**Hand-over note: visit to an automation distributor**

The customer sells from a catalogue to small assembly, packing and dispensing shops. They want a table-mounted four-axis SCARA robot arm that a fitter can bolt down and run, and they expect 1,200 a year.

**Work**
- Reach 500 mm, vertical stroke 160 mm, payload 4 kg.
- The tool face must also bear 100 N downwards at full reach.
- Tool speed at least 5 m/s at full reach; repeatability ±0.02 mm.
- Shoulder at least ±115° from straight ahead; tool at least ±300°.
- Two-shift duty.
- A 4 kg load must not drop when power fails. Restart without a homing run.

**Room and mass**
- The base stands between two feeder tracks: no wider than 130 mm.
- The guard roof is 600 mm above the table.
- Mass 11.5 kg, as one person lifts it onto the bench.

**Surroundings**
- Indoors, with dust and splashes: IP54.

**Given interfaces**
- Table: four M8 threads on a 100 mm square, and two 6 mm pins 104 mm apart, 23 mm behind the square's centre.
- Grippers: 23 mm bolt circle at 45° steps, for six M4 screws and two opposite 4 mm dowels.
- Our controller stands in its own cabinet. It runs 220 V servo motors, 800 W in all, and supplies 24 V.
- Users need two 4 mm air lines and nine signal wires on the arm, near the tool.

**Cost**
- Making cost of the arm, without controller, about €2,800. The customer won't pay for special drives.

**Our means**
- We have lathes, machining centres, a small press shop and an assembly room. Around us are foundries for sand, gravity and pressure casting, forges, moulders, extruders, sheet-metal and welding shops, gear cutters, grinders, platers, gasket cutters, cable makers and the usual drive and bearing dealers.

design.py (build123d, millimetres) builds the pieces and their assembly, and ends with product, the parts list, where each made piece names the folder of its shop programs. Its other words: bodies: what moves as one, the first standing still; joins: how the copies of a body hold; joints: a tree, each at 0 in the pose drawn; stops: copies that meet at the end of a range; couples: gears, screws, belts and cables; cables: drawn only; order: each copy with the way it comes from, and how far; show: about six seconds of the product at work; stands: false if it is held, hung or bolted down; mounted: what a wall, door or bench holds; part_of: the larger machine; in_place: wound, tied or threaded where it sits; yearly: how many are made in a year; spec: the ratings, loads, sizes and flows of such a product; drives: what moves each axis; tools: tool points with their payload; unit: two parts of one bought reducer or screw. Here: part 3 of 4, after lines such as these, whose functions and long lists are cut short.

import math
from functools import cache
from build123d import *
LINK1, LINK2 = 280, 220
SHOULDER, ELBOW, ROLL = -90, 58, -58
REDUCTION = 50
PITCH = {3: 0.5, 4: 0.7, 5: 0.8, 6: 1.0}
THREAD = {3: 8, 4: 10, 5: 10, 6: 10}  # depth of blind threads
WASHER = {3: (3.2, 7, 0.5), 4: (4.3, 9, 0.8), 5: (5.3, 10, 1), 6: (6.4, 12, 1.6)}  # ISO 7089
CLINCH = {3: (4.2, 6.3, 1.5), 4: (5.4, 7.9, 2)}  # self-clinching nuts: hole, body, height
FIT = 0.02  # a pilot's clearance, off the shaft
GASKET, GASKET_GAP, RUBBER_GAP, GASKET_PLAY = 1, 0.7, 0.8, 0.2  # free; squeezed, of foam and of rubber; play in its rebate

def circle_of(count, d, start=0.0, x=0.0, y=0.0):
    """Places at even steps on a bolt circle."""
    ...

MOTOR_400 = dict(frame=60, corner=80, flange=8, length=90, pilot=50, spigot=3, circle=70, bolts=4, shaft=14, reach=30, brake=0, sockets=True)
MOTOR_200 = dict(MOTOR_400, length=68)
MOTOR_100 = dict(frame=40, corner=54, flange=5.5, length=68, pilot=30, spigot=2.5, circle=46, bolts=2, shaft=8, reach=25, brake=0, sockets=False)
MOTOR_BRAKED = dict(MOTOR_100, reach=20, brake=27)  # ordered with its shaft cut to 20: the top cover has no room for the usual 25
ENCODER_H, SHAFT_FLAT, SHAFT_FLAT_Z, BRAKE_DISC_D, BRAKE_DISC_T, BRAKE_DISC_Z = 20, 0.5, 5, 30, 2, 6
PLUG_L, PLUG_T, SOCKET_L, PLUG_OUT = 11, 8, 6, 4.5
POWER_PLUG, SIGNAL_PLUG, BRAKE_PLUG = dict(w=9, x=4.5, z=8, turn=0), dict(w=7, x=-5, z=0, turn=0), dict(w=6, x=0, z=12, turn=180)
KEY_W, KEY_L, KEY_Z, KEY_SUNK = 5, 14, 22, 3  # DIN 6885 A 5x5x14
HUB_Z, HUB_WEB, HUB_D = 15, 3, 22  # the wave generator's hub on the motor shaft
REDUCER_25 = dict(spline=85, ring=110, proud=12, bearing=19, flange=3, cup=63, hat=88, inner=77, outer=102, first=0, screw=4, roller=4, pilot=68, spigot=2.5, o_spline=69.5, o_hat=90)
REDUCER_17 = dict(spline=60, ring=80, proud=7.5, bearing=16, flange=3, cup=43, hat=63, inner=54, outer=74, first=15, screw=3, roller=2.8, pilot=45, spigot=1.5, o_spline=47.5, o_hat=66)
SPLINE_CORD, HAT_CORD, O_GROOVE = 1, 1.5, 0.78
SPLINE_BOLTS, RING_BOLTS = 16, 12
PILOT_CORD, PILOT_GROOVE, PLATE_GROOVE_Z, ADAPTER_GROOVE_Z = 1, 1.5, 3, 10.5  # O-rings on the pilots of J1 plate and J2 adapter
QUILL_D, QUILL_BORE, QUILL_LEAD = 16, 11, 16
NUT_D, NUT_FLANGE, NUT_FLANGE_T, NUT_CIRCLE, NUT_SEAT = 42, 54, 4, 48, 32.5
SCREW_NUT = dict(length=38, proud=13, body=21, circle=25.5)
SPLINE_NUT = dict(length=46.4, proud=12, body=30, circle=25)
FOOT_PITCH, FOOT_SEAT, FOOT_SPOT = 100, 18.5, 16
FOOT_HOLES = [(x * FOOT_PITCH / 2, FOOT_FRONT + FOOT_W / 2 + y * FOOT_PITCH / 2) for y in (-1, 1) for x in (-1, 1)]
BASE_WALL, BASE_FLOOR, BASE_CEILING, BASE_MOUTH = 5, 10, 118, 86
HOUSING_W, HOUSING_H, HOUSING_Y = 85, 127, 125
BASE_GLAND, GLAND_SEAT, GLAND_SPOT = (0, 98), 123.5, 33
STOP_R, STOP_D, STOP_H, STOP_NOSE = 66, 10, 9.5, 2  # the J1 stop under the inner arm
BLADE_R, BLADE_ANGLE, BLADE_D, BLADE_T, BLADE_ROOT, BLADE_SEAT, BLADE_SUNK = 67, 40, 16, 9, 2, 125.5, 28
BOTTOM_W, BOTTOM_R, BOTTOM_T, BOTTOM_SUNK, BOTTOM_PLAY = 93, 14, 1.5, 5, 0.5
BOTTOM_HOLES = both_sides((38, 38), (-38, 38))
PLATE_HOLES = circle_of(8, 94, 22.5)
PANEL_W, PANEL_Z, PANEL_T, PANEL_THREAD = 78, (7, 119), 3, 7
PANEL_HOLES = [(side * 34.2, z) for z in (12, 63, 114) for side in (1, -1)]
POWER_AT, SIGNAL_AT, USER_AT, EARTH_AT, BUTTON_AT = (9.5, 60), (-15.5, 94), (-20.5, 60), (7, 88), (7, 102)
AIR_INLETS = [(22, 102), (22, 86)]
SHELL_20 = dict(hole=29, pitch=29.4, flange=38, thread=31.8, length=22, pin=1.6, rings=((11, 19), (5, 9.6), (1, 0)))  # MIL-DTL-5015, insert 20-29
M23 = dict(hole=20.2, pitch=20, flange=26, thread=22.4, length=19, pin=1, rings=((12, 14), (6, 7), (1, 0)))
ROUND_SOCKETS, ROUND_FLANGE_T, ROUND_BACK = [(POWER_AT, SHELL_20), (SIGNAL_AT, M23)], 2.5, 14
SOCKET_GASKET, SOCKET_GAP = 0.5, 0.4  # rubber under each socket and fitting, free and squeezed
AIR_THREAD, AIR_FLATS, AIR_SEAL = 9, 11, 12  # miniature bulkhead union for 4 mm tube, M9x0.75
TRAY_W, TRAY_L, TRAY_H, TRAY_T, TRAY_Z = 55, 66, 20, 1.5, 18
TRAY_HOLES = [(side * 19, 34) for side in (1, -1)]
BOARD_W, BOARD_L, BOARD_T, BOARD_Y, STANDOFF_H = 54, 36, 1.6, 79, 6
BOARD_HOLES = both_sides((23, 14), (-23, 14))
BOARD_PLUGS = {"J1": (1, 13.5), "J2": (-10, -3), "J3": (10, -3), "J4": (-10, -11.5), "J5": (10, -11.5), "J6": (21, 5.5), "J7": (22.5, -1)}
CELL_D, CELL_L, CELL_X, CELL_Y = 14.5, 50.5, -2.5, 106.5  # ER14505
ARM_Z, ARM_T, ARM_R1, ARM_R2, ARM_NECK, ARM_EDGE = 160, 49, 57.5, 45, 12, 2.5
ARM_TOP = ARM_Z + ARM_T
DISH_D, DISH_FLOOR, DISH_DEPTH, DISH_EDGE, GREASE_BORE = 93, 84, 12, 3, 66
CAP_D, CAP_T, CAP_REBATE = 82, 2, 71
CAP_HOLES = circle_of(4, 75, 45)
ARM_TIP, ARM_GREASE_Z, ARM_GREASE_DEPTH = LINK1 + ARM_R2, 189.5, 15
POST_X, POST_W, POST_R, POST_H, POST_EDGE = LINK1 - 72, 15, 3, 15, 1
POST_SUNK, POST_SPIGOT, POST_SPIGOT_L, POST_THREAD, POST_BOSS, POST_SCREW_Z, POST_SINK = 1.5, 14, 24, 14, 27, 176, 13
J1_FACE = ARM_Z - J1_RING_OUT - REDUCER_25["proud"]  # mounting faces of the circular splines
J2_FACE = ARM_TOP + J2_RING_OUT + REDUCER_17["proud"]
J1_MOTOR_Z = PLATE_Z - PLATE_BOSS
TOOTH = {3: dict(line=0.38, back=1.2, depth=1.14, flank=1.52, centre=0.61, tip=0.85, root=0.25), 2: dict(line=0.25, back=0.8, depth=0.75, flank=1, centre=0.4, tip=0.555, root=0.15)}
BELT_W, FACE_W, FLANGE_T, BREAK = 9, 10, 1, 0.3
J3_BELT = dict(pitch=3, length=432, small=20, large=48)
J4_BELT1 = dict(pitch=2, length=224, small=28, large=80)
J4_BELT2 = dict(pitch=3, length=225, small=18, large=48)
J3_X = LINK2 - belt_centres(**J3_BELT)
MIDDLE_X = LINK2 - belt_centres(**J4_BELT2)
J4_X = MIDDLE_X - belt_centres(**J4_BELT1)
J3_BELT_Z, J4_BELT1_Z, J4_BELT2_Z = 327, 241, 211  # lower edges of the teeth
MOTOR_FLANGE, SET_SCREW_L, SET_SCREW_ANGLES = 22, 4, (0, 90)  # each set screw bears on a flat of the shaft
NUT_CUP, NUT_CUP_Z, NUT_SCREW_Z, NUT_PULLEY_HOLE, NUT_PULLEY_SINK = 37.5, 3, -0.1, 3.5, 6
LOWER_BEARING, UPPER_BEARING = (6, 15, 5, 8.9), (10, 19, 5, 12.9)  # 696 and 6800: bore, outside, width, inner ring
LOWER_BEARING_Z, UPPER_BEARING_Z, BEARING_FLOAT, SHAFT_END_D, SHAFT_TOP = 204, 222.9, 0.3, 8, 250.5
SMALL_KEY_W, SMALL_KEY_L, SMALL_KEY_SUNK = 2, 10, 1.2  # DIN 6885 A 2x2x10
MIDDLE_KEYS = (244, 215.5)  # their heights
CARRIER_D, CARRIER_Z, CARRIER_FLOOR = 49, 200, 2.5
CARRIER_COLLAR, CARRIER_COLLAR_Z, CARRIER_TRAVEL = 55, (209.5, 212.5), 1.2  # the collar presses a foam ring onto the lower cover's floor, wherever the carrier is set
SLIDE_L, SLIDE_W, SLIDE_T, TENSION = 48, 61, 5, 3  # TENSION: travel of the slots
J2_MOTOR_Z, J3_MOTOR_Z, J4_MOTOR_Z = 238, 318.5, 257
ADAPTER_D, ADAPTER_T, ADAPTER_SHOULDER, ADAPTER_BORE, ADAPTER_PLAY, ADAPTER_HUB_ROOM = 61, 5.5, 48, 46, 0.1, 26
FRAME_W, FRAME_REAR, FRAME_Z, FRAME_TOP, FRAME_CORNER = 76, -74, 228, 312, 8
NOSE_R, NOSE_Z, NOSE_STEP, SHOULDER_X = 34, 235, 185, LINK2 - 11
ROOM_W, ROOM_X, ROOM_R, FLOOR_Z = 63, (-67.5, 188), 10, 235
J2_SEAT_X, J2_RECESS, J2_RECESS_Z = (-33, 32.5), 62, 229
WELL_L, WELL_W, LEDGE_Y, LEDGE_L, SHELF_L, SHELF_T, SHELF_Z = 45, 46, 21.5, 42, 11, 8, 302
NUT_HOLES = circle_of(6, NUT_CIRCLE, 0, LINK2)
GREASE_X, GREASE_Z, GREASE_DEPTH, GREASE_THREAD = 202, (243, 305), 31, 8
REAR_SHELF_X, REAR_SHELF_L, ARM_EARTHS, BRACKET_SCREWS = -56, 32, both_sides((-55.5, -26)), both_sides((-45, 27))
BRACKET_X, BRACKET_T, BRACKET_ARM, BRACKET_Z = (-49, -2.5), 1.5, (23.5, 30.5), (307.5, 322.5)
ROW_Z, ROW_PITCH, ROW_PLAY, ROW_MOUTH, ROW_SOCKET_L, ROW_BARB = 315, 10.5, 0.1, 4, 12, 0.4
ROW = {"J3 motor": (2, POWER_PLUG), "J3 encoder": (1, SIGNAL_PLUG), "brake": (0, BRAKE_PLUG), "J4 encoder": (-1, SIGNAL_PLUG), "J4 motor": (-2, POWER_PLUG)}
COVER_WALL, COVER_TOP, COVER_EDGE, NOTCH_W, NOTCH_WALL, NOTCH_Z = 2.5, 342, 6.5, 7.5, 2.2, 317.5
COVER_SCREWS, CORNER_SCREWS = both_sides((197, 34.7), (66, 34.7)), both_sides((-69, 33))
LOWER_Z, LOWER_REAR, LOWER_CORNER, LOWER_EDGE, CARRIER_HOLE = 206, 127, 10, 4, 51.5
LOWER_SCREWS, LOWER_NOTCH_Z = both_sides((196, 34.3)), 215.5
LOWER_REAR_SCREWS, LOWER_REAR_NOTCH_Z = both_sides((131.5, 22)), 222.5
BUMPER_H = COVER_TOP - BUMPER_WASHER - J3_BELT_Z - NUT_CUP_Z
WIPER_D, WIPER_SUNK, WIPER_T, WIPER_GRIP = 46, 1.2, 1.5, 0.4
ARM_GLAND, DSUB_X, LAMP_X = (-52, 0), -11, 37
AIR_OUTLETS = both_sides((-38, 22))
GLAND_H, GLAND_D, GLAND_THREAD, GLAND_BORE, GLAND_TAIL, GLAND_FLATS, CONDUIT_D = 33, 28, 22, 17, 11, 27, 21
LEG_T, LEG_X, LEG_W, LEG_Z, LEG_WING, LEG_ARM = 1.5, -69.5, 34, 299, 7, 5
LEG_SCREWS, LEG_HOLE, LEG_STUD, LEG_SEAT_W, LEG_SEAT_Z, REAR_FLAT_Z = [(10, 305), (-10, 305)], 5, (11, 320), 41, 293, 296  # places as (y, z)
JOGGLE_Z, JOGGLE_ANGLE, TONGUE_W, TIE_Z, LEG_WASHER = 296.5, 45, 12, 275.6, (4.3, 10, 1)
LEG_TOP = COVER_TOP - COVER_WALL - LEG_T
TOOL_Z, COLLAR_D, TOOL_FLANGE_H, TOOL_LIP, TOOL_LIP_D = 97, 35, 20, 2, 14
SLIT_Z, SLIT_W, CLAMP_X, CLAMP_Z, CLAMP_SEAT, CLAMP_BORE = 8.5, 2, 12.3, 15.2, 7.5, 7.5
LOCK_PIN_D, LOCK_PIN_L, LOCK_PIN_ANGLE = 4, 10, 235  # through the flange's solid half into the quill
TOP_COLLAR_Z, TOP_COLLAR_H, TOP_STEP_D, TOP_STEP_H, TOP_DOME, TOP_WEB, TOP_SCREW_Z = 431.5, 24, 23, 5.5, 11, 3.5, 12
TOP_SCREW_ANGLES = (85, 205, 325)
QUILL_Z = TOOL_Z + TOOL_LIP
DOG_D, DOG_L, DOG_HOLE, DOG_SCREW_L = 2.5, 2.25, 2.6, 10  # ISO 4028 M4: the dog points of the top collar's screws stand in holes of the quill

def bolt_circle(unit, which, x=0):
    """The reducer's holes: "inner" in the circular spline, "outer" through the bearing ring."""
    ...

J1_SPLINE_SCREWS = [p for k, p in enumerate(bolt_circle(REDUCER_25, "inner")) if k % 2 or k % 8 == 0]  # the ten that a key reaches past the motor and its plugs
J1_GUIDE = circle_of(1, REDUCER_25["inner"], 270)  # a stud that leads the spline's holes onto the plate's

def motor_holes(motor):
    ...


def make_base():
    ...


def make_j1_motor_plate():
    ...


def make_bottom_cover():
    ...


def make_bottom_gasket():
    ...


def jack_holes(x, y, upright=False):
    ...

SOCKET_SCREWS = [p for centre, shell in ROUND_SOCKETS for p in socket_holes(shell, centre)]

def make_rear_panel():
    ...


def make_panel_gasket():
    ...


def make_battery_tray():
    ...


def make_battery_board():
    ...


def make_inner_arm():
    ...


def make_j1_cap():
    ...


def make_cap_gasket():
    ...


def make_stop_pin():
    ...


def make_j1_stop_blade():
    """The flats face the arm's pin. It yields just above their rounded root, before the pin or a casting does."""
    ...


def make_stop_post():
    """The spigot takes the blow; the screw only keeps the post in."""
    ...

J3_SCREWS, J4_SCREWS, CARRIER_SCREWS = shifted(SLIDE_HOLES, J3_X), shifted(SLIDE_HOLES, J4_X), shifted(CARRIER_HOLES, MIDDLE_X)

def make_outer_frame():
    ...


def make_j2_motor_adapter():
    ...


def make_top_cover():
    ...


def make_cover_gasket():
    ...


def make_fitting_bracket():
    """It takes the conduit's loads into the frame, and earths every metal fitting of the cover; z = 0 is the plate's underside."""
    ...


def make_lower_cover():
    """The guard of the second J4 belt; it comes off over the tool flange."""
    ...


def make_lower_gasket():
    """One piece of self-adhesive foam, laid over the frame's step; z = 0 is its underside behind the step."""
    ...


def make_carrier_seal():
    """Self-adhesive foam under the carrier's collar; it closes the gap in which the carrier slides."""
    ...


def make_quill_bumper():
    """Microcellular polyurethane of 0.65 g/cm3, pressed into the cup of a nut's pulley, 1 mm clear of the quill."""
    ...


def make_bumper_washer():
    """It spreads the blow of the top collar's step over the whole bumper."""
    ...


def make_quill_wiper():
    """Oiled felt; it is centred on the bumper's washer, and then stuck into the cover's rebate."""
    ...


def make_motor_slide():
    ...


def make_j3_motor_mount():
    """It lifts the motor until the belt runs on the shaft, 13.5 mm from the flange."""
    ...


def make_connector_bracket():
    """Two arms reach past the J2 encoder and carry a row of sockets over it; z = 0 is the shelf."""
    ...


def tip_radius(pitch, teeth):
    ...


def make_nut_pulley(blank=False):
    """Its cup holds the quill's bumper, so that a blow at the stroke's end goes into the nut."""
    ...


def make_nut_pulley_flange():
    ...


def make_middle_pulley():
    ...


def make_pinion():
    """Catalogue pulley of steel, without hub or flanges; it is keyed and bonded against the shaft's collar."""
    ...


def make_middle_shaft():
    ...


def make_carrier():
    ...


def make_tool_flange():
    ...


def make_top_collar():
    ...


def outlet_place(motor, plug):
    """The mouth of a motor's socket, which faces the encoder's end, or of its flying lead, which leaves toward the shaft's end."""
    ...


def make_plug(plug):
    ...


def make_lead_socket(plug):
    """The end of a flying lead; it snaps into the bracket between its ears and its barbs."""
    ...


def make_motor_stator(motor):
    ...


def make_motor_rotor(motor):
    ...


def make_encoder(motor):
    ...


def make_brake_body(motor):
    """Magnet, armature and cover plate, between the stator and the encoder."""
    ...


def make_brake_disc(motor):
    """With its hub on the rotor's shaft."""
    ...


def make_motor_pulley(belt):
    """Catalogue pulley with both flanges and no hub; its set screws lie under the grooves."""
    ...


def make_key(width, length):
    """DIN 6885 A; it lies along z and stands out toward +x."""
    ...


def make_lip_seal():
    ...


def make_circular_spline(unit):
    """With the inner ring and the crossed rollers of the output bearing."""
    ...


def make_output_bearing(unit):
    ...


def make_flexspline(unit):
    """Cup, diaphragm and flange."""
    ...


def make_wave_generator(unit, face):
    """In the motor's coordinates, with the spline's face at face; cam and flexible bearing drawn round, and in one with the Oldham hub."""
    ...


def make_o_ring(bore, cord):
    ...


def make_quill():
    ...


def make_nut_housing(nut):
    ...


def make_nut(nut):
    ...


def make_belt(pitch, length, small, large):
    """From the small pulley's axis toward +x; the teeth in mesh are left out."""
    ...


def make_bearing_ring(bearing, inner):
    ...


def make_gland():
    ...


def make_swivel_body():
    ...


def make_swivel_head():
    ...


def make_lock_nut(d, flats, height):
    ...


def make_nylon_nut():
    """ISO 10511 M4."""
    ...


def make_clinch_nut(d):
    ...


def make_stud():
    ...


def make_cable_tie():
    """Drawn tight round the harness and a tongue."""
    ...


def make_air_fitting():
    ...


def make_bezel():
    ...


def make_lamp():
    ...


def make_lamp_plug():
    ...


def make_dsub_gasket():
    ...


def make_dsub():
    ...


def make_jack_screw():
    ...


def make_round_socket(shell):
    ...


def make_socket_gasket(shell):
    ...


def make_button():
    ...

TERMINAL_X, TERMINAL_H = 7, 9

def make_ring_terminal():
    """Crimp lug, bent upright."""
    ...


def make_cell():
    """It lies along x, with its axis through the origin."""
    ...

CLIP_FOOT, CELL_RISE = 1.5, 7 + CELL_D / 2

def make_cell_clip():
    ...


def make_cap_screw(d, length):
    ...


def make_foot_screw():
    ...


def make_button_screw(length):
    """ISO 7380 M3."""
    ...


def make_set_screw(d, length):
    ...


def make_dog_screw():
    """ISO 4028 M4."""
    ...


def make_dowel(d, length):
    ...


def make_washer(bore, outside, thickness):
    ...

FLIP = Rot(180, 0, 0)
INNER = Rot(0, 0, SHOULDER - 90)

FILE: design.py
OUTER = INNER * Pos(LINK1, 0, 0) * Rot(0, 0, ELBOW)
NOSE = OUTER * Pos(LINK2, 0, 0)
QUILL = NOSE * Rot(0, 0, ROLL)
J1_MOTOR, J1_REDUCER = Pos(0, 0, J1_MOTOR_Z), Pos(0, 0, J1_FACE)
J2_MOTOR = OUTER * Pos(0, 0, J2_MOTOR_Z) * Rot(0, 0, -90) * FLIP
J2_SPLINE, J2_RING = OUTER * Pos(0, 0, J2_FACE) * FLIP, INNER * Pos(LINK1, 0, J2_FACE) * FLIP
J3_MOTOR, J4_MOTOR = OUTER * Pos(J3_X, 0, J3_MOTOR_Z), OUTER * Pos(J4_X, 0, J4_MOTOR_Z) * FLIP
J3_PULLEY, J4_PULLEY = OUTER * Pos(J3_X, 0, J3_BELT_Z), OUTER * Pos(J4_X, 0, J4_BELT1_Z + FACE_W) * FLIP
MIDDLE = OUTER * Pos(MIDDLE_X, 0, 0)
SCREW_PULLEY, SPLINE_PULLEY = NOSE * Pos(0, 0, J3_BELT_Z), QUILL * Pos(0, 0, J4_BELT2_Z + FACE_W) * FLIP
MOTORS = [(J1_MOTOR, MOTOR_400), (J2_MOTOR, MOTOR_200), (J3_MOTOR, MOTOR_BRAKED), (J4_MOTOR, MOTOR_100)]
PANEL_OUT, BOARD_Z = HOUSING_Y + PANEL_T, TRAY_Z + STANDOFF_H
BOTTOM_Z = BOTTOM_SUNK - BOTTOM_T
CELL_Z = TRAY_Z + TRAY_T + CELL_RISE


def at(frame, places, z, under=False):
    """Places on the face at z; under: the face looks down."""
    return [frame * Location((x, y, z), (180 * under, 0, 0)) for x, y in places]


def outside(places, off=0.0):
    return [Location((x, PANEL_OUT + off, z), (-90, 0, 0)) for x, z in places]


def inside(places, off=0.0):
    return [Location((x, HOUSING_Y - off, z), (90, 0, 0)) for x, z in places]


def on_leg(places, x, way=1):
    """Places (y, z) across the outer arm at x, facing forward or back."""
    return [OUTER * Location((x, y, z), (0, 90 * way, 0)) for y, z in places]


def radial(frame, r, z, angle=0):
    return frame * Rot(0, 0, angle) * Pos(r, 0, z) * Rot(0, 90, 0)


USER_SOCKETS = [outside([USER_AT])[0] * Rot(0, 0, 90), OUTER * Pos(DSUB_X, 0, COVER_TOP) * Rot(0, 0, 90)]
GLANDS, AIR_FITTINGS = [Pos(*BASE_GLAND, GLAND_SEAT), OUTER * Pos(*ARM_GLAND, COVER_TOP)], outside(AIR_INLETS) + at(OUTER, AIR_OUTLETS, COVER_TOP)
LAMP, ON_SEAL = OUTER * Pos(LAMP_X, 0, COVER_TOP), Pos(0, 0, SOCKET_GAP)
STOP_BLADES = [Rot(0, 0, -side * BLADE_ANGLE) * Pos(0, BLADE_R, BLADE_SEAT) for side in (1, -1)]
GREASE_PLUGS = [OUTER * Location((GREASE_X, side * (FRAME_W / 2 - 0.3), z), (-90 * side, 0, 0)) for side in (1, -1) for z in GREASE_Z] + [radial(INNER, ARM_TIP - 0.7, ARM_GREASE_Z)]
ARM_LUGS = [OUTER * Pos(x, y, SHELF_Z) * Rot(0, 0, -math.copysign(90, y)) for x, y in ARM_EARTHS]
EARTH_SEATS = [inside([EARTH_AT])[0] * Rot(0, 0, 180), *on_leg([LEG_STUD], LEG_X + LEG_T)]  # on the studs of the panel and of the fitting bracket
WIPERS = [NOSE * Pos(0, 0, COVER_TOP - WIPER_SUNK), NOSE * Pos(0, 0, LOWER_Z + WIPER_SUNK) * FLIP]


def in_row(name):
    """The mouth of that socket on the bracket; it faces the rear."""
    return OUTER * Pos(BRACKET_X[1] - BRACKET_T - ROW_MOUTH, ROW[name][0] * ROW_PITCH, ROW_Z) * Rot(0, -90, 0)


def plug_place(axis, plug):
    """The harness plugs into the J1 and J2 motors themselves, and into the leads of the others on the bracket."""
    frame, motor = MOTORS[axis - 1]
    return frame * outlet_place(motor, plug) if motor["sockets"] else in_row(f"J{axis} {'motor' if plug is POWER_PLUG else 'encoder'}")


def flange_places(*pulleys):
    return [pulley * Pos(0, 0, z) for pulley in pulleys for z in (-FLANGE_T, FACE_W)]


def o_ring_place(frame, z, cord, way):
    """The ring lies on the floor of its groove."""
    return frame * Pos(0, 0, z + way * (O_GROOVE - 0.5) * cord)


def pilot_ring(pilot):
    """The bore of the O-ring on that pilot."""
    return pilot - 2 * PILOT_CORD


def hat_face(unit):
    return unit["proud"] + unit["bearing"] + unit["flange"]


if __name__ == "__main__":
    here = Location()
    cap, button, washer = make_cap_screw, make_button_screw, lambda d: make_washer(*WASHER[d])
    small_stator, nut_pulley, large_flange, blade = make_motor_stator(MOTOR_100), make_nut_pulley(), make_nut_pulley_flange(), make_j1_stop_blade()
    power_plug, signal_plug, key, seal = make_plug(POWER_PLUG), make_plug(SIGNAL_PLUG), make_key(KEY_W, KEY_L), make_lip_seal()

    power_socket, signal_socket, small_key = make_lead_socket(POWER_PLUG), make_lead_socket(SIGNAL_PLUG), make_key(SMALL_KEY_W, SMALL_KEY_L)
    tie, gland_nut, air, air_nut = make_cable_tie(), make_lock_nut(GLAND_THREAD, GLAND_FLATS, 5), make_air_fitting(), make_lock_nut(AIR_THREAD, AIR_FLATS, 3)
    dsub, jack, jack_nut, terminal, bumper = make_dsub(), make_jack_screw(), make_lock_nut(3, 5.5, 2.4), make_ring_terminal(), make_quill_bumper()
    big, nut_pulleys = (J1_MOTOR, J2_MOTOR), (SCREW_PULLEY, SPLINE_PULLEY)
    slide_seats = lambda off: at(OUTER, J3_SCREWS, SHELF_Z + SLIDE_T + off) + at(OUTER, J4_SCREWS, J4_MOTOR_Z + off)
    top_seats, lower_seats, rear_seats = at(OUTER, COVER_SCREWS + CORNER_SCREWS, NOTCH_Z), at(OUTER, LOWER_SCREWS, LOWER_NOTCH_Z, True), at(OUTER, LOWER_REAR_SCREWS, LOWER_REAR_NOTCH_Z, True)
    on_washer = Pos(0, 0, WASHER[3][2])
    assembly = Compound(children=[
        here * make_base(),  # Base-1
        *[p * make_foot_screw() for p in at(here, FOOT_HOLES, FOOT_SEAT)],  # Foot screw
        *[p * blade for p in STOP_BLADES],  # J1 stop blade
        Pos(0, 0, BOTTOM_Z) * make_bottom_cover(),  # Bottom cover-1
        Pos(0, 0, BOTTOM_SUNK) * make_bottom_gasket(),  # Bottom gasket-1
        *[p * button(6) for p in at(here, BOTTOM_HOLES, BOTTOM_Z, True)],  # Bottom screw
        Location((0, PANEL_OUT, 0), (90, 0, 0)) * make_rear_panel(),  # Rear panel-1
        Location((0, HOUSING_Y, 0), (90, 0, 0)) * make_panel_gasket(),  # Panel gasket-1
        *[p * button(8) for p in outside(PANEL_HOLES)],  # Panel screw
        outside([POWER_AT])[0] * make_socket_gasket(SHELL_20),  # Power gasket-1
        outside([POWER_AT], SOCKET_GAP)[0] * make_round_socket(SHELL_20),  # Power socket-1
        outside([SIGNAL_AT])[0] * make_socket_gasket(M23),  # Socket gasket-1
        outside([SIGNAL_AT], SOCKET_GAP)[0] * make_round_socket(M23),  # Signal socket-1
        *[p * button(6) for p in outside(SOCKET_SCREWS, SOCKET_GAP + ROUND_FLANGE_T)],  # Socket screw
        outside([BUTTON_AT])[0] * make_button(),  # Brake release button-1
        outside([BUTTON_AT])[0] * make_lock_nut(7, 10, 2),  # Button nut-1
        inside([BUTTON_AT])[0] * make_washer(7, 9.5, SOCKET_GASKET),  # Button seal-1
        Pos(0, HOUSING_Y, TRAY_Z) * make_battery_tray(),  # Battery tray-1
        *[p * washer(3) for p in inside(TRAY_HOLES, TRAY_T)],  # Tray washer
        *[p * button(5) for p in inside(TRAY_HOLES, TRAY_T + WASHER[3][2])],  # Tray screw
        Pos(0, CELL_Y, TRAY_Z) * FLIP * make_clinch_nut(3),  # Clinch nut-1
        *[p * make_washer(3, CLINCH[3][0], STANDOFF_H) for p in at(Pos(0, BOARD_Y, 0), BOARD_HOLES, TRAY_Z)],  # Standoff
        Pos(0, BOARD_Y, BOARD_Z) * make_battery_board(),  # Battery board-1
        *[p * button(6) for p in at(Pos(0, BOARD_Y, 0), BOARD_HOLES, BOARD_Z + BOARD_T)],  # Board screw
        Pos(0, CELL_Y, TRAY_Z + TRAY_T) * make_cell_clip(),  # Cell clip-1
        Pos(0, CELL_Y, TRAY_Z + TRAY_T + CLIP_FOOT) * button(5),  # Clip screw-1
        Pos(CELL_X, CELL_Y, CELL_Z) * make_cell(),  # Encoder cell-1
        # J1
        J1_MOTOR * make_j1_motor_plate(),  # J1 motor plate-1
        J1_MOTOR * Pos(0, 0, PLATE_GROOVE_Z + PILOT_GROOVE / 2) * make_o_ring(pilot_ring(BASE_MOUTH), PILOT_CORD),  # J1 plate O-ring-1
        *[p * cap(4, 16) for p in at(here, PLATE_HOLES, J1_FACE)],  # J1 plate screw
        J1_MOTOR * make_motor_stator(MOTOR_400),  # J1 motor stator-1
        J1_MOTOR * make_motor_rotor(MOTOR_400),  # J1 motor rotor-1
        J1_MOTOR * make_encoder(MOTOR_400),  # J1 encoder-1
        J1_MOTOR * make_wave_generator(REDUCER_25, J1_FACE - J1_MOTOR_Z),  # J1 wave generator-1
        J1_REDUCER * make_circular_spline(REDUCER_25),  # J1 circular spline-1
        J1_REDUCER * make_output_bearing(REDUCER_25),  # J1 output bearing-1
        J1_REDUCER * make_flexspline(REDUCER_25),  # J1 flexspline-1
        o_ring_place(J1_REDUCER, 0, SPLINE_CORD, 1) * make_o_ring(REDUCER_25["o_spline"], SPLINE_CORD),  # J1 spline O-ring-1
        o_ring_place(J1_REDUCER, hat_face(REDUCER_25), HAT_CORD, -1) * make_o_ring(REDUCER_25["o_hat"], HAT_CORD),  # J1 flange O-ring-1
        *[p * cap(4, 25) for p in at(here, J1_SPLINE_SCREWS, J1_MOTOR_Z, True)],  # J1 spline screw
        at(here, J1_GUIDE, J1_FACE + THREAD[4] - 25, True)[0] * make_set_screw(4, 25),  # J1 guide stud-1
        *[p * cap(4, 30) for p in at(J1_REDUCER, bolt_circle(REDUCER_25, "outer"), REDUCER_25["proud"], True)],  # J1 ring screw
        # inner arm
        INNER * make_inner_arm(),  # Inner arm-1
        INNER * Pos(0, 0, ARM_TOP - DISH_DEPTH) * make_j1_cap(),  # J1 cap-1
        *[p * button(8) for p in at(INNER, CAP_HOLES, ARM_TOP - DISH_DEPTH + CAP_T)],  # Cap screw
        INNER * Pos(0, 0, ARM_TOP - DISH_DEPTH - RUBBER_GAP) * make_cap_gasket(),  # Cap gasket-1
        INNER * Pos(STOP_R, 0, ARM_Z) * FLIP * make_stop_pin(),  # Stop pin-1
        INNER * Pos(POST_X, 0, ARM_TOP - POST_SUNK) * make_stop_post(),  # Stop post-1
        INNER * Pos(POST_X, 0, POST_SCREW_Z) * FLIP * washer(6),  # Post washer-1
        INNER * Pos(POST_X, 0, POST_SCREW_Z - WASHER[6][2]) * FLIP * cap(6, 20),  # Post screw-1
        # J2
        J2_MOTOR * make_j2_motor_adapter(),  # J2 motor adapter-1
        J2_MOTOR * Pos(0, 0, ADAPTER_GROOVE_Z + PILOT_GROOVE / 2) * make_o_ring(pilot_ring(ADAPTER_BORE), PILOT_CORD),  # J2 adapter O-ring-1
        J2_MOTOR * make_motor_stator(MOTOR_200),  # J2 motor stator-1
        J2_MOTOR * make_motor_rotor(MOTOR_200),  # J2 motor rotor-1
        J2_MOTOR * make_encoder(MOTOR_200),  # J2 encoder-1
        J2_MOTOR * make_wave_generator(REDUCER_17, J2_MOTOR_Z - J2_FACE),  # J2 wave generator-1
        J2_SPLINE * make_circular_spline(REDUCER_17),  # J2 circular spline-1
        J2_RING * make_output_bearing(REDUCER_17),  # J2 output bearing-1
        J2_RING * make_flexspline(REDUCER_17),  # J2 flexspline-1
        o_ring_place(J2_SPLINE, 0, SPLINE_CORD, 1) * make_o_ring(REDUCER_17["o_spline"], SPLINE_CORD),  # J2 spline O-ring-1
        o_ring_place(J2_RING, hat_face(REDUCER_17), HAT_CORD, -1) * make_o_ring(REDUCER_17["o_hat"], HAT_CORD),  # J2 flange O-ring-1
        *[p * cap(3, 16) for p in at(OUTER, bolt_circle(REDUCER_17, "inner"), J2_RECESS_Z)],  # J2 spline screw
        *[p * cap(3, 25) for p in at(J2_RING, bolt_circle(REDUCER_17, "outer"), REDUCER_17["proud"], True)],  # J2 ring screw
        # alike at J1 and J2
        *[p * cap(4, 16) for m in big for p in at(m, motor_holes(MOTOR_400), -MOTOR_400["flange"], True)],  # Large motor screw
        *[m * Pos(0, 0, MOTOR_400["spigot"] + 0.3) * seal for m in big],  # Lip seal
        *[m * Pos(MOTOR_400["shaft"] / 2 - KEY_SUNK, 0, KEY_Z) * key for m in big],  # Motor key
        *[m * Pos(0, 0, MOTOR_400["reach"] + HUB_WEB) * washer(5) for m in big],  # Hub washer
        *[m * Pos(0, 0, MOTOR_400["reach"] + HUB_WEB + WASHER[5][2]) * cap(5, 12) for m in big],  # Hub screw
        # outer arm
        OUTER * make_outer_frame(),  # Outer frame-1
        *[p * make_set_screw(4, 6) for p in GREASE_PLUGS],  # Grease plug
        OUTER * make_top_cover(),  # Top cover-1
        OUTER * Pos(0, 0, FRAME_TOP) * make_cover_gasket(),  # Cover gasket-1
        *[p * on_washer * cap(3, 12) for p in top_seats],  # Top cover screw
        OUTER * Pos(0, 0, LEG_TOP) * make_fitting_bracket(),  # Fitting bracket-1
        *[p * make_clinch_nut(4) for p in on_leg(LEG_SCREWS, LEG_X + LEG_T)],  # Leg nut
        *[p * make_washer(*LEG_WASHER) for p in on_leg(LEG_SCREWS, FRAME_REAR, -1)],  # Leg washer
        *[p * cap(4, 10) for p in on_leg(LEG_SCREWS, FRAME_REAR - LEG_WASHER[2], -1)],  # Leg screw
        OUTER * make_lower_cover(),  # Lower cover-1
        OUTER * Pos(0, 0, FRAME_Z - GASKET) * make_lower_gasket(),  # Lower gasket-1
        MIDDLE * Pos(0, 0, CARRIER_COLLAR_Z[0]) * FLIP * make_carrier_seal(),  # Carrier seal-1
        *[p * on_washer * cap(3, 25) for p in lower_seats],  # Lower cover screw
        *[p * on_washer * cap(3, 12) for p in rear_seats],  # Lower rear screw
        *[p * washer(3) for p in top_seats + lower_seats + rear_seats],  # Cover washer
        *[p * make_quill_wiper() for p in WIPERS],  # Quill wiper
        LAMP * make_washer(6, 8.4, SOCKET_GASKET),  # Bezel seal-1
        LAMP * ON_SEAL * make_bezel(),  # Bezel-1
        LAMP * ON_SEAL * make_lamp(),  # Lamp-1
        LAMP * ON_SEAL * make_lamp_plug(),  # Lamp plug-1
        OUTER * Pos(LAMP_X, 0, LEG_TOP) * FLIP * make_lock_nut(6, 9, 2.5),  # Bezel nut-1
        # J3
        J3_MOTOR * small_stator,  # J3 motor stator-1
        J3_MOTOR * make_motor_rotor(MOTOR_BRAKED),  # J3 motor rotor-1
        J3_MOTOR * make_encoder(MOTOR_BRAKED),  # J3 encoder-1
        J3_MOTOR * make_brake_body(MOTOR_BRAKED),  # Brake body-1
        J3_MOTOR * make_brake_disc(MOTOR_BRAKED),  # Brake disc-1
        J3_MOTOR * make_j3_motor_mount(),  # J3 motor mount-1
        *[p * cap(4, 12) for p in at(J3_MOTOR, motor_holes(MOTOR_100), -MOTOR_100["flange"], True)],  # J3 motor screw
        J3_PULLEY * make_motor_pulley(J3_BELT),  # J3 motor pulley-1
        J3_PULLEY * Pos(0, 0, (FACE_W - BELT_W) / 2) * make_belt(**J3_BELT),  # J3 belt-1
        NOSE * Pos(0, 0, FRAME_TOP) * make_nut_housing(SCREW_NUT),  # Screw nut bearing-1
        NOSE * Pos(0, 0, FRAME_TOP) * make_nut(SCREW_NUT),  # Screw nut-1
        # J4
        J4_MOTOR * small_stator,  # J4 motor stator-1
        J4_MOTOR * make_motor_rotor(MOTOR_100),  # J4 motor rotor-1
        J4_MOTOR * make_encoder(MOTOR_100),  # J4 encoder-1
        J4_MOTOR * make_motor_slide(),  # Motor slide-1
        *[p * cap(4, 10) for p in at(J4_MOTOR, motor_holes(MOTOR_100), -MOTOR_100["flange"], True)],  # Small motor screw
        J4_PULLEY * make_motor_pulley(J4_BELT1),  # J4 motor pulley-1
        J4_PULLEY * Pos(0, 0, (FACE_W - BELT_W) / 2) * make_belt(**J4_BELT1),  # J4 first belt-1
        MIDDLE * Pos(0, 0, CARRIER_Z) * make_carrier(),  # Carrier-1
        *[p * washer(4) for p in at(OUTER, CARRIER_SCREWS, FLOOR_Z)],  # Carrier washer
        *[p * cap(4, 16) for p in at(OUTER, CARRIER_SCREWS, FLOOR_Z + WASHER[4][2])],  # Carrier screw
        MIDDLE * Pos(0, 0, LOWER_BEARING_Z) * make_bearing_ring(LOWER_BEARING, False),  # Lower bearing outer-1
        MIDDLE * Pos(0, 0, LOWER_BEARING_Z) * make_bearing_ring(LOWER_BEARING, True),  # Lower bearing inner-1
        MIDDLE * Pos(0, 0, UPPER_BEARING_Z) * make_bearing_ring(UPPER_BEARING, False),  # Upper bearing outer-1
        MIDDLE * Pos(0, 0, UPPER_BEARING_Z) * make_bearing_ring(UPPER_BEARING, True),  # Upper bearing inner-1
        MIDDLE * Pos(0, 0, J4_BELT2_Z) * make_middle_shaft(),  # Middle shaft-1
        *[MIDDLE * Pos(SHAFT_END_D / 2 - SMALL_KEY_SUNK, 0, z) * small_key for z in MIDDLE_KEYS],  # Middle key
        MIDDLE * Pos(0, 0, J4_BELT2_Z) * make_pinion(),  # Pinion-1
        MIDDLE * Pos(0, 0, J4_BELT1_Z) * make_middle_pulley(),  # Middle pulley-1
        MIDDLE * Pos(0, 0, J4_BELT1_Z + FACE_W) * make_washer(3.2, 12, 1),  # Middle washer-1
        MIDDLE * Pos(0, 0, J4_BELT1_Z + FACE_W + 1) * cap(3, 8),  # Middle screw-1
        MIDDLE * Pos(0, 0, J4_BELT2_Z + (FACE_W - BELT_W) / 2) * make_belt(**J4_BELT2),  # J4 second belt-1
        NOSE * Pos(0, 0, NOSE_Z) * FLIP * make_nut_housing(SPLINE_NUT),  # Spline nut bearing-1
        QUILL * Pos(0, 0, NOSE_Z) * FLIP * make_nut(SPLINE_NUT),  # Spline nut-1
        # alike at J3 and J4
        *[p * washer(4) for p in slide_seats(0)],  # Slide washer
        *[p * cap(4, 12) for p in slide_seats(WASHER[4][2])],  # Slide screw
        *[radial(p, MOTOR_100["shaft"] / 2 - SHAFT_FLAT + SET_SCREW_L, FACE_W / 2, a) * make_set_screw(3, SET_SCREW_L) for p in (J3_PULLEY, J4_PULLEY) for a in SET_SCREW_ANGLES],  # Pulley set screw
        *[p * nut_pulley for p in nut_pulleys],  # Nut pulley
        *[p * large_flange for p in flange_places(*nut_pulleys)],  # Nut pulley flange
        *[p * cap(3, 10) for m, nut in zip(nut_pulleys, (SCREW_NUT, SPLINE_NUT)) for p in at(m, circle_of(4, nut["circle"], 45), NUT_SCREW_Z)],  # Nut pulley screw
        *[p * Pos(0, 0, NUT_CUP_Z) * bumper for p in nut_pulleys],  # Quill bumper
        *[p * Pos(0, 0, NUT_CUP_Z + BUMPER_H) * make_bumper_washer() for p in nut_pulleys],  # Bumper washer
        *[p * cap(3, 10) for p in at(OUTER, NUT_HOLES, FRAME_TOP + NUT_FLANGE_T) + at(OUTER, NUT_HOLES, NOSE_Z - NUT_FLANGE_T, True)],  # Nut flange screw
        # quill
        QUILL * Pos(0, 0, QUILL_Z) * make_quill(),  # Quill-1
        QUILL * Pos(0, 0, TOOL_Z) * make_tool_flange(),  # Tool flange-1
        QUILL * Location((CLAMP_X, CLAMP_SEAT, TOOL_Z + CLAMP_Z), (-90, 0, 0)) * cap(4, 16),  # Clamp screw-1
        radial(QUILL, QUILL_BORE / 2, TOOL_Z + CLAMP_Z, LOCK_PIN_ANGLE) * make_dowel(LOCK_PIN_D, LOCK_PIN_L),  # Lock pin-1
        QUILL * Pos(0, 0, TOP_COLLAR_Z) * make_top_collar(),  # Top collar-1
        *[radial(QUILL, (QUILL_D - FIT) / 2 - DOG_L + DOG_SCREW_L, TOP_COLLAR_Z + TOP_SCREW_Z, a) * make_dog_screw() for a in TOP_SCREW_ANGLES],  # Collar set screw
        # harness: on the base first, then on the arm
        *[plug_place(axis, POWER_PLUG) * power_plug for axis in (1, 2, 3, 4)],  # Motor plug
        *[plug_place(axis, SIGNAL_PLUG) * signal_plug for axis in (1, 2, 3, 4)],  # Encoder plug
        *[plug_place(axis, POWER_PLUG) * power_socket for axis in (3, 4)],  # Motor socket
        *[plug_place(axis, SIGNAL_PLUG) * signal_socket for axis in (3, 4)],  # Encoder socket
        in_row("brake") * make_plug(BRAKE_PLUG),  # Brake plug-1
        in_row("brake") * make_lead_socket(BRAKE_PLUG),  # Brake socket-1
        OUTER * Pos(0, 0, SHELF_Z) * make_connector_bracket(),  # Connector bracket-1
        *[p * button(8) for p in at(OUTER, BRACKET_SCREWS, SHELF_Z + BRACKET_T)],  # Bracket screw
        *[p * make_stud() for p in inside([EARTH_AT], -PANEL_T) + on_leg([LEG_STUD], LEG_X)],  # Earth stud
        *[p * terminal for p in EARTH_SEATS + ARM_LUGS],  # Earth lug
        *[p * Pos(0, 0, 0.8) * make_nylon_nut() for p in EARTH_SEATS],  # Earth nut
        *[p * Pos(0, 0, 0.8) * make_washer(4.3, 9, 0.5) for p in ARM_LUGS],  # Earth washer
        *[p * Pos(0, 0, 1.3) * cap(4, 8) for p in ARM_LUGS],  # Frame earth screw
        *[p * make_washer(GLAND_THREAD, GLAND_FLATS, SOCKET_GASKET) for p in GLANDS],  # Conduit seal
        GLANDS[0] * ON_SEAL * make_gland(),  # Conduit fitting-1
        Pos(*BASE_GLAND, BASE_CEILING + 1) * Rot(0, 0, 30) * FLIP * gland_nut,  # Conduit nut-1
        GLANDS[1] * ON_SEAL * make_swivel_body(),  # Swivel body-1
        GLANDS[1] * ON_SEAL * make_swivel_head(),  # Swivel head-1
        OUTER * Pos(*ARM_GLAND, LEG_TOP) * FLIP * gland_nut,  # Swivel nut-1
        *[p * FLIP * tie for p in (GLANDS[0] * ON_SEAL * Pos(0, 0, -GLAND_TAIL), OUTER * Pos(*ARM_GLAND, TIE_Z) * Rot(0, 0, 180))],  # Cable tie
        *[p * make_washer(AIR_THREAD, AIR_SEAL, SOCKET_GASKET) for p in AIR_FITTINGS],  # Air seal
        *[p * ON_SEAL * air for p in AIR_FITTINGS],  # Air fitting
        *[p * air_nut for p in inside(AIR_INLETS) + at(OUTER, AIR_OUTLETS, LEG_TOP, True)],  # Air nut
        *[p * make_dsub_gasket() for p in USER_SOCKETS],  # User gasket
        *[p * ON_SEAL * dsub for p in USER_SOCKETS],  # User socket
        *[p * jack for m in USER_SOCKETS for p in at(m, jack_holes(0, 0), SOCKET_GAP + 1)],  # Jack screw
        *[p * jack_nut for p in at(USER_SOCKETS[1], jack_holes(0, 0), -COVER_WALL - LEG_T, True)],  # Jack nut
    ])


# ================================================================ harness
def spot(frame, *point):
    return (frame * Pos(*point)).position


def way(frame, *vector):
    return list(spot(frame, *vector) - spot(frame, 0, 0, 0))


def lay(body, corners, d):
    """A cable's points along straight runs, which bend at 3 diameters' radius."""
    corners = [Vector(c) for c in corners]
    runs = [(b - a).normalized() for a, b in zip(corners, corners[1:])]
    points = [(corners[0], runs[0])]
    for corner, before, after in zip(corners[1:], runs, runs[1:]):
        half = math.radians(before.get_angle(after)) / 2
        reach, radius = 3.1 * d * math.tan(half), 3.1 * d
        middle = corner + (after - before).normalized() * radius * (1 / math.cos(half) - 1)
        points += [(corner - before * reach, before), *[(middle, (before + after).normalized())] * (half > 0.4), (corner + after * reach, after)]
    points.append((corners[-1], runs[-1]))
    return [[body, list(p), list(v)] for k, (p, v) in enumerate(points) if k in (0, len(points) - 1) or (p - points[k - 1][0]).length > 1]


CONDUIT_FOOT, CONDUIT_HEAD = (spot(p * ON_SEAL, 0, 0, GLAND_H) for p in GLANDS)
ONWARD, RISE = Vector(CONDUIT_HEAD.X - CONDUIT_FOOT.X, CONDUIT_HEAD.Y - CONDUIT_FOOT.Y, 0).normalized(), Vector(0, 0, 1)
# the arch: body, distance from the foot toward the head, height, and lean from upright toward the head
ARCH = [("base", -18, 235, -15), ("base", -37, 335, 0), ("inner arm", 135, 508, 90)]


def arch(slot=(0, 0)):
    """The way through the conduit of a line that lies at slot in the fitting on the arm."""
    off = Vector(way(OUTER, *slot, 0))
    outward = off.dot(ONWARD)
    aside = off - ONWARD * outward
    span = (CONDUIT_HEAD - CONDUIT_FOOT).dot(ONWARD)
    points = []
    for body, along, z, angle in [("base", 0, CONDUIT_FOOT.Z, 0), *ARCH, ("outer arm", span, CONDUIT_HEAD.Z, 180)]:
        c, s = math.cos(math.radians(angle)), math.sin(math.radians(angle))
        point = CONDUIT_FOOT + ONWARD * along + RISE * (z - CONDUIT_FOOT.Z) + aside + (RISE * s - ONWARD * c) * outward
        points.append([body, list(point), list(RISE * c + ONWARD * s)])
    return points


def ring_slot(angle, r=6.1):
    return circle_of(1, 2 * r, angle)[0]


def end(frame, point=(0, 0, 0), heading=(0, 0, 1)):
    """Where a cable leaves a part, and which way."""
    return spot(frame, *point), Vector(way(frame, *heading))


def plug_end(place):
    return end(place, (0, 0, PLUG_L))


def panel_end(place, depth, dx=0, dz=0):
    return end(Location(), (place[0] + dx, PANEL_OUT + SOCKET_GAP - depth, place[1] + dz), (0, -1, 0))


def power_end(angle, r=9.5):
    return panel_end(POWER_AT, ROUND_BACK, *ring_slot(angle, r))


def signal_end(angle, r=6.5):
    return panel_end(SIGNAL_AT, ROUND_BACK, *ring_slot(angle, r))


def board_end(plug):
    return end(Pos(0, BOARD_Y, BOARD_Z + BOARD_T), (*BOARD_PLUGS[plug], 0))


def cover_end(place, depth):
    return end(OUTER, (*place, COVER_TOP + SOCKET_GAP - depth), (0, 0, -1))


def motor_end(axis, plug):
    frame, motor = MOTORS[axis - 1]
    return end(frame * outlet_place(motor, plug))


def run(body, start, finish, route, d):
    """route: the straight length from the start, the corners in the body's own coordinates, and the straight length before the finish."""
    (a, from_a), (b, from_b), frame = start, finish, OUTER if body == "outer arm" else Location()
    return lay(body, [a, a + from_a * route[0], *[spot(frame, *p) for p in route[1:-1]], b + from_b * route[-1], b], d)

# Service loops: in the base they let the panel draw out 90 mm, 24 more than its tray is long; in the arm they let the top cover lift 150 mm, clear of the quill
IN_BASE = {
    "J2 motor": (19, (27, 71, 87), (35, 117, 79), 76),
    "J3 motor": (58, (-38, 81, 84), 56),
    "J4 motor": (19, (-16, 72, 48), (-11, 122, 55), 51),
    "J2 encoder": (16, (10, 32, 85), 62),
    "J3 encoder": (15, (4, 28, 88), 60),
    "J4 encoder": (81, (25, 72, 101), 61),
    "brake, 2 cores": (68, (6, 77, 78), 56),
    "lamp, 2 cores": (65, (-1, 71, 74), 53),
    "arm earth": (20, (24, 108, 56), (15, 60, 48), 52),
    "user, 9 cores": (50, (25, 48, 85), 56),
    "air 1": (61, (-29, 67, 88), 67),
    "air 2": (11, (32, 92, 59), (0, 64, 50), 61),
}
IN_ARM = {
    "J2 motor": (117, (-29, 7, 260), (-51, 24, 325), 37),
    "J3 motor": (108, (-72, 16, 241), (-37, 17, 240), 20),
    "J4 motor": (110, (-72, -26, 241), (-31, -10, 241), 22),
    "J2 encoder": (127, (-30, -30, 275), (-18, -6, 341), 18),
    "J3 encoder": (108, (-51, 20, 240), (-31, 30, 243), 18),
    "J4 encoder": (118, (-35, -34, 254), 50),
    "brake, 2 cores": (111, (-31, 15, 253), (-59, 16, 329), 16),
    "lamp, 2 cores": (115, (-44, 8, 267), (-24, 15, 319), 8),
    "arm earth": (112, (-26, 18, 260), (-67, 5, 320), 15),
    "user, 9 cores": (122, (-38, -24, 268), (-23, -5, 319), 8),
    "air 1": (147, (-57, -24, 255), (-40, 0, 312), 12),
    "air 2": (128, (-38, 23, 263), (-70, -1, 311), 24),
}
# the leads that stay within the base or the outer arm
LEADS = {
    "J1 motor": (14, (-39, 7, 43), 53),
    "J1 encoder": (36, (40, 59, 51), 35),
    "encoder signals": (16, 12),
    "encoder cell, 2 cores": (12, 23),
    "brake release, 2 cores": (7, 19),
    "panel earth": (7, 10),
    "bracket earth": (21, (-45, -9, 286), (-13, -35, 331), 18),
    "J3 motor lead": (13, (32, 22, 291), 7),
    "J3 encoder lead": (4, (43, 24, 268), 13),
    "brake lead": (3, (41, -22, 282), 13),
    "J4 encoder lead": (10, (50, -29, 286), (36, -22, 285), 13),
    "J4 motor lead": (15, (34, -24, 290), 7),
}
# The 12 lines fill 47 % of the fittings' bore; their contacts go into the housings after drawing in. The motor lines are sheathed from plug to plug, the others are twisted ETFE cores.
# The joints turn the conduit's end by up to 253 degrees. The swivel lets it; the lines take that twist over the 800 mm between their ties, 316 degrees a metre, and are robot cables for 360.
POWER, SIGNAL, USER, AIR = (4, "orange rubber"), (3.4, "green rubber"), (3.2, "grey rubber"), (4, "blue plastic")  # 4 x 0.34 mm2 in PUR; 3 screened pairs of 0.08; 9 x 0.14; 4 x 2.5
EARTH, PAIR, THIN_PAIR, TRUNK = (2, "yellow rubber"), (2, "grey rubber"), (1.6, "red rubber"), (5, "green rubber")  # 1 mm2; 2 x 0.25; 2 x 0.08; 6 screened pairs


def line(name, kind, slot, start, finish):
    """From start in the base, round its loop, through the conduit and the tie, and round its loop in the outer arm to finish."""
    (d, colour), middle = kind, arch(slot)
    foot, head = ((Vector(p[1]), Vector(0, 0, -1)) for p in (middle[0], middle[-1]))
    return {"name": name, "d": d, "finish": colour, "through": run("base", start, foot, IN_BASE[name], d) + middle[1:-1] + run("outer arm", head, finish, IN_ARM[name], d)}


def lead(name, kind, body, start, finish):
    return {"name": name, "d": kind[0], "finish": kind[1], "through": run(body, start, finish, LEADS[name], kind[0])}


def lug_end(place):
    return end(place, (TERMINAL_X, 0, TERMINAL_H))


# ================================================================ product
def copies(name, first, last=None):
    """copies("Pin", 3): Pin-1 to Pin-3; copies("Pin", 4, 6): Pin-4 to Pin-6."""
    return [f"{name}-{k}" for k in (range(first, last + 1) if last else range(1, first + 1))]


def made(name, material, finish, **more):
    return {name: {"folder": name.lower().replace(" ", "_"), "material": material, "finish": finish} | more}


def bought(name, what, finish=None, grams=None, material=None, **more):
    return {name: {key: value for key, value in dict(bought=what, finish=finish, grams=grams, material=material, **more).items() if value is not None}}


def threads(places, d, z0, z1, male=False, pitch=None):
    return [{"male": male, "d": d, "pitch": pitch or PITCH[d], "from": [x, y, z0], "to": [x, y, z1]} for x, y in places]


def servo(axis, motor, watts, grams):
    what = f"AC servo motor {motor['frame']} mm frame 220 V {watts} W with 17-bit absolute encoder"
    what += f" and spring-applied brake 24 V 7 W, 0.32 N m; short-shaft version, cut to {motor['reach']} mm by its maker" * bool(motor["brake"])
    tip = threads([(0, 0)], 5, motor["reach"], motor["reach"] - 12) if motor["shaft"] > 8 else None
    brake = bought("Brake body", what, "black paint", 190, "steel") | bought("Brake disc", what, "dark brown plastic", 5, "phenolic laminate") if motor["brake"] else {}
    return (bought(f"{axis} motor stator", what, "black paint", round(grams * 0.66), "aluminium") | bought(f"{axis} motor rotor", what, "steel", round(grams * 0.27), "steel", threads=tip)
            | bought(f"{axis} encoder", what, "dark grey plastic", round(grams * 0.07), "PBT-GF30") | brake)


def reducer(axis, unit, size, grams):
    what, d = f"strain wave reducer, hat type, size {size}, {REDUCTION}:1, with crossed roller bearing and Oldham hub", unit["screw"]
    return (bought(f"{axis} circular spline", what, "blackened steel", round(grams * 0.39), "steel", threads=threads(bolt_circle(unit, "inner"), d, 0, THREAD[d] + 1))
            | bought(f"{axis} output bearing", what, "blackened steel", round(grams * 0.37), "steel") | bought(f"{axis} flexspline", what, "steel", round(grams * 0.1), "steel")
            | bought(f"{axis} wave generator", what, "steel", round(grams * 0.14), "steel")
            | bought(f"{axis} spline O-ring", f"ORING {unit['o_spline']}x{SPLINE_CORD}", material="rubber NBR") | bought(f"{axis} flange O-ring", f"ORING {unit['o_hat']}x{HAT_CORD}", material="rubber NBR"))


def rotary_nut(name, nut, what, grams):
    holes = threads(circle_of(4, nut["circle"], 45), 3, nut["proud"], nut["proud"] - 9)
    return bought(name, what, "steel", round(grams * 0.6), "steel", threads=holes) | bought(f"{name} bearing", what, "steel", round(grams * 0.4), "steel")


def belt(name, sizes, grams):
    return bought(name, f"timing belt {sizes['length']}-{sizes['pitch']}GT-{BELT_W}", "black rubber", grams, "rubber CR")


def motor_pulley(name, sizes, grams):
    bore, root = MOTOR_100["shaft"] / 2, tip_radius(sizes["pitch"], sizes["small"]) - TOOTH[sizes["pitch"]]["depth"]
    holes = [{"male": False, "d": 3, "pitch": PITCH[3], "from": [*ring_slot(a, root), FACE_W / 2], "to": [*ring_slot(a, bore), FACE_W / 2]} for a in SET_SCREW_ANGLES]
    return bought(name, f"timing pulley {sizes['pitch']}GT, {sizes['small']} teeth, flanged, bore 8 H7", "blackened steel", grams, "steel", threads=holes)


def fitting(name, nut, what, finish, material, grams, d, pitch, span, nut_h):
    """A panel fitting and its lock nut."""
    return (bought(name, what, finish, grams, material, threads=threads([(0, 0)], d, *span, True, pitch))
            | bought(nut, f"lock nut M{d}x{pitch}", finish, round(grams / 6, 1), material, threads=threads([(0, 0)], d, 0, nut_h, False, pitch)))


def seal_washer(name, bore, outside):
    return bought(name, f"sealing washer {bore}x{outside}x{SOCKET_GASKET}", "black rubber", 0.1, "rubber NBR")


def screws(finish, **sizes):
    return {name.replace("_", " "): {"bought": what, "finish": finish} for name, what in sizes.items()}


def put(names, direction=(0, 0, 1), travel=40, frame=Location()):
    return {"put": [names] if isinstance(names, str) else names, "from": way(frame, *direction), "travel": travel}


def group(name, *steps):
    return {"group": name, "steps": list(steps)}


def first(*names):
    return {"put": list(names)}


TOP, BELOW, REAR, FRONT = (0, 0, 1), (0, 0, -1), (0, 1, 0), (0, -1, 0)


def motor_unit(axis):
    return first(f"J{axis} motor stator-1", f"J{axis} motor rotor-1", f"J{axis} encoder-1", *["Brake body-1", "Brake disc-1"] * (axis == 3))


def wave_drive(axis, frame, holder, ring):
    """A 60 mm motor with its seal, key and wave generator."""
    return [group(f"J{axis} seal holder", first(holder), put(f"Lip seal-{axis}", BELOW, 20, frame), put(ring, BELOW if axis == 1 else TOP, 20, frame)),
            group(f"J{axis} drive", motor_unit(axis), put(f"@J{axis} seal holder", TOP, 40, frame), *[put(copies("Large motor screw", 4), BELOW, 110)] * (axis == 1),
                  {"put": [f"Motor key-{axis}"], "path": [way(frame, 3.2, 0, 0), way(frame, 0, 0, 30)]}, put(f"J{axis} wave generator-1", TOP, 30, frame),
                  put(f"Hub washer-{axis}", TOP, 20, frame), put(f"Hub screw-{axis}", TOP, 20, frame))]


def flanged(name, k, frame):
    return group(name, first(f"Nut pulley-{k}"), put(f"Nut pulley flange-{2 * k - 1}", BELOW, 25, frame), put(f"Nut pulley flange-{2 * k}", TOP, 10, frame))


def set_screws(name, start, angles, frame):
    return [put(f"{name}-{start + k}", (*ring_slot(angle, 1), 0), 20, frame) for k, angle in enumerate(angles)]


def tied(name):
    return {"put": [name], "in_place": "tied"}


def belt_drive(axis, frame, holder, screw):
    """A 40 mm motor with its holder and pulley."""
    return group(f"J{axis} drive", motor_unit(axis), put(holder, TOP, 45, frame), put(copies(screw, 2), BELOW, 110, frame), put(f"J{axis} motor pulley-1", TOP, 30, frame),
                 *set_screws("Pulley set screw", 2 * axis - 5, SET_SCREW_ANGLES, frame))


def aside(names, x, rise):
    """It is lowered x mm along the outer arm from its place, and then pushed home."""
    return {"put": names, "path": [way(OUTER, x, 0, 0), [0, 0, rise]]}


def belt_couple(follows, drive, wheels, name):
    return {"follows": follows, "drive": drive, "between": wheels, "belt": f"{name}-1"}


def hinge(name, on, moves, frame, z, half=None, now=0):
    return {"name": name, "type": "hinge", "on": on, "moves": moves, "at": list(spot(frame, 0, 0, z)), "axis": [0, 0, 1]} | ({"range": [-half - now, half - now]} if half else {})


def conduit_turn(j1, j2):
    """The conduit's end turns by twice the angle through which its arch swings; this is what is left against the outer arm."""
    head = spot(Rot(0, 0, j1 - 90) * Pos(LINK1, 0, 0) * Rot(0, 0, j2), *ARM_GLAND, 0) - CONDUIT_FOOT
    return 2 * math.degrees(math.atan2(head.X, -head.Y)) - j1 - j2


def pose(j1, j2, j3, j4, seconds):
    swivel = round(conduit_turn(j1, j2) - conduit_turn(SHOULDER, ELBOW))
    return {"move": {"J1": j1 - SHOULDER, "J2": j2 - ELBOW, "J3": j3, "J4": j4 - ROLL, "swivel": swivel}, "seconds": seconds}


# The controller uses 160 mm of the quill's way; 9 mm beyond each end a collar meets a bumper's washer. Its 708 mm2 of foam, 10 thick, take the 5 J of an overrun in 4.5 mm, with 2 kN at the last.
J3_ENDS = [COVER_TOP - TOP_COLLAR_Z, LOWER_Z - TOOL_Z - TOOL_FLANGE_H]
WHITE, ANODISED = "#e3e4e9 paint", "anodised aluminium"
CAST, BAR = "aluminium A356", "aluminium 6061-T6"
BALL_SCREW = "ball screw spline 1616 C5, hollow, with rotary screw nut and grease ports"
SWIVEL = "swivel fitting for corrugated conduit AD21.2, IP66, with brass thread M22"
LEAD_SOCKETS = [*copies("Motor socket", 2), *copies("Encoder socket", 2), "Brake socket-1"]
ROW_PLUGS = [*copies("Motor plug", 3, 4), *copies("Encoder plug", 3, 4), "Brake plug-1"]
OUTER_ARM = [
    "Outer frame-1", *copies("Grease plug", 4), "Top cover-1", "Cover gasket-1", *copies("Top cover screw", 6), "Lower cover-1", "Lower gasket-1", *copies("Lower cover screw", 2),
    "Fitting bracket-1", *copies("Leg nut", 2), *copies("Leg washer", 2), *copies("Leg screw", 2), "Earth stud-2", "Earth nut-2", *copies("Earth lug", 2, 4), *copies("Earth washer", 2), *copies("Frame earth screw", 2),
    *copies("Lower rear screw", 2), *copies("Cover washer", 10), "Carrier seal-1", *copies("Quill wiper", 2), "Bezel seal-1", "Bezel-1", "Lamp-1", "Lamp plug-1", "Bezel nut-1",
    "J2 motor adapter-1", "J2 adapter O-ring-1", "J2 circular spline-1", "J2 spline O-ring-1", *copies("J2 spline screw", SPLINE_BOLTS),
    *[f"J{k} {part}-1" for k in (2, 3, 4) for part in ("motor stator", "encoder")], *copies("Large motor screw", 5, 8), "Lip seal-2", "Brake body-1", "J3 belt-1", "J4 first belt-1",
    "J4 second belt-1", "Screw nut bearing-1", "Spline nut bearing-1", "Carrier-1", *copies("Carrier washer", 3), *copies("Carrier screw", 3), "Lower bearing outer-1", "Upper bearing outer-1",
    "J3 motor mount-1", *copies("J3 motor screw", 2), "Motor slide-1", *copies("Small motor screw", 2), *copies("Slide washer", 8), *copies("Slide screw", 8), *copies("Nut flange screw", 12),
    "Connector bracket-1", *copies("Bracket screw", 2), *LEAD_SOCKETS, *ROW_PLUGS, "Motor plug-2", "Encoder plug-2",
    "Conduit seal-2", "Swivel body-1", "Swivel nut-1", "Cable tie-2", *copies("Air seal", 3, 4), *copies("Air fitting", 3, 4), *copies("Air nut", 3, 4),
    "User gasket-2", "User socket-2", *copies("Jack screw", 3, 4), *copies("Jack nut", 2)]

product = {
    "name": "Four-axis SCARA robot, 500 mm reach, 4 kg",
    "yearly": 1200,
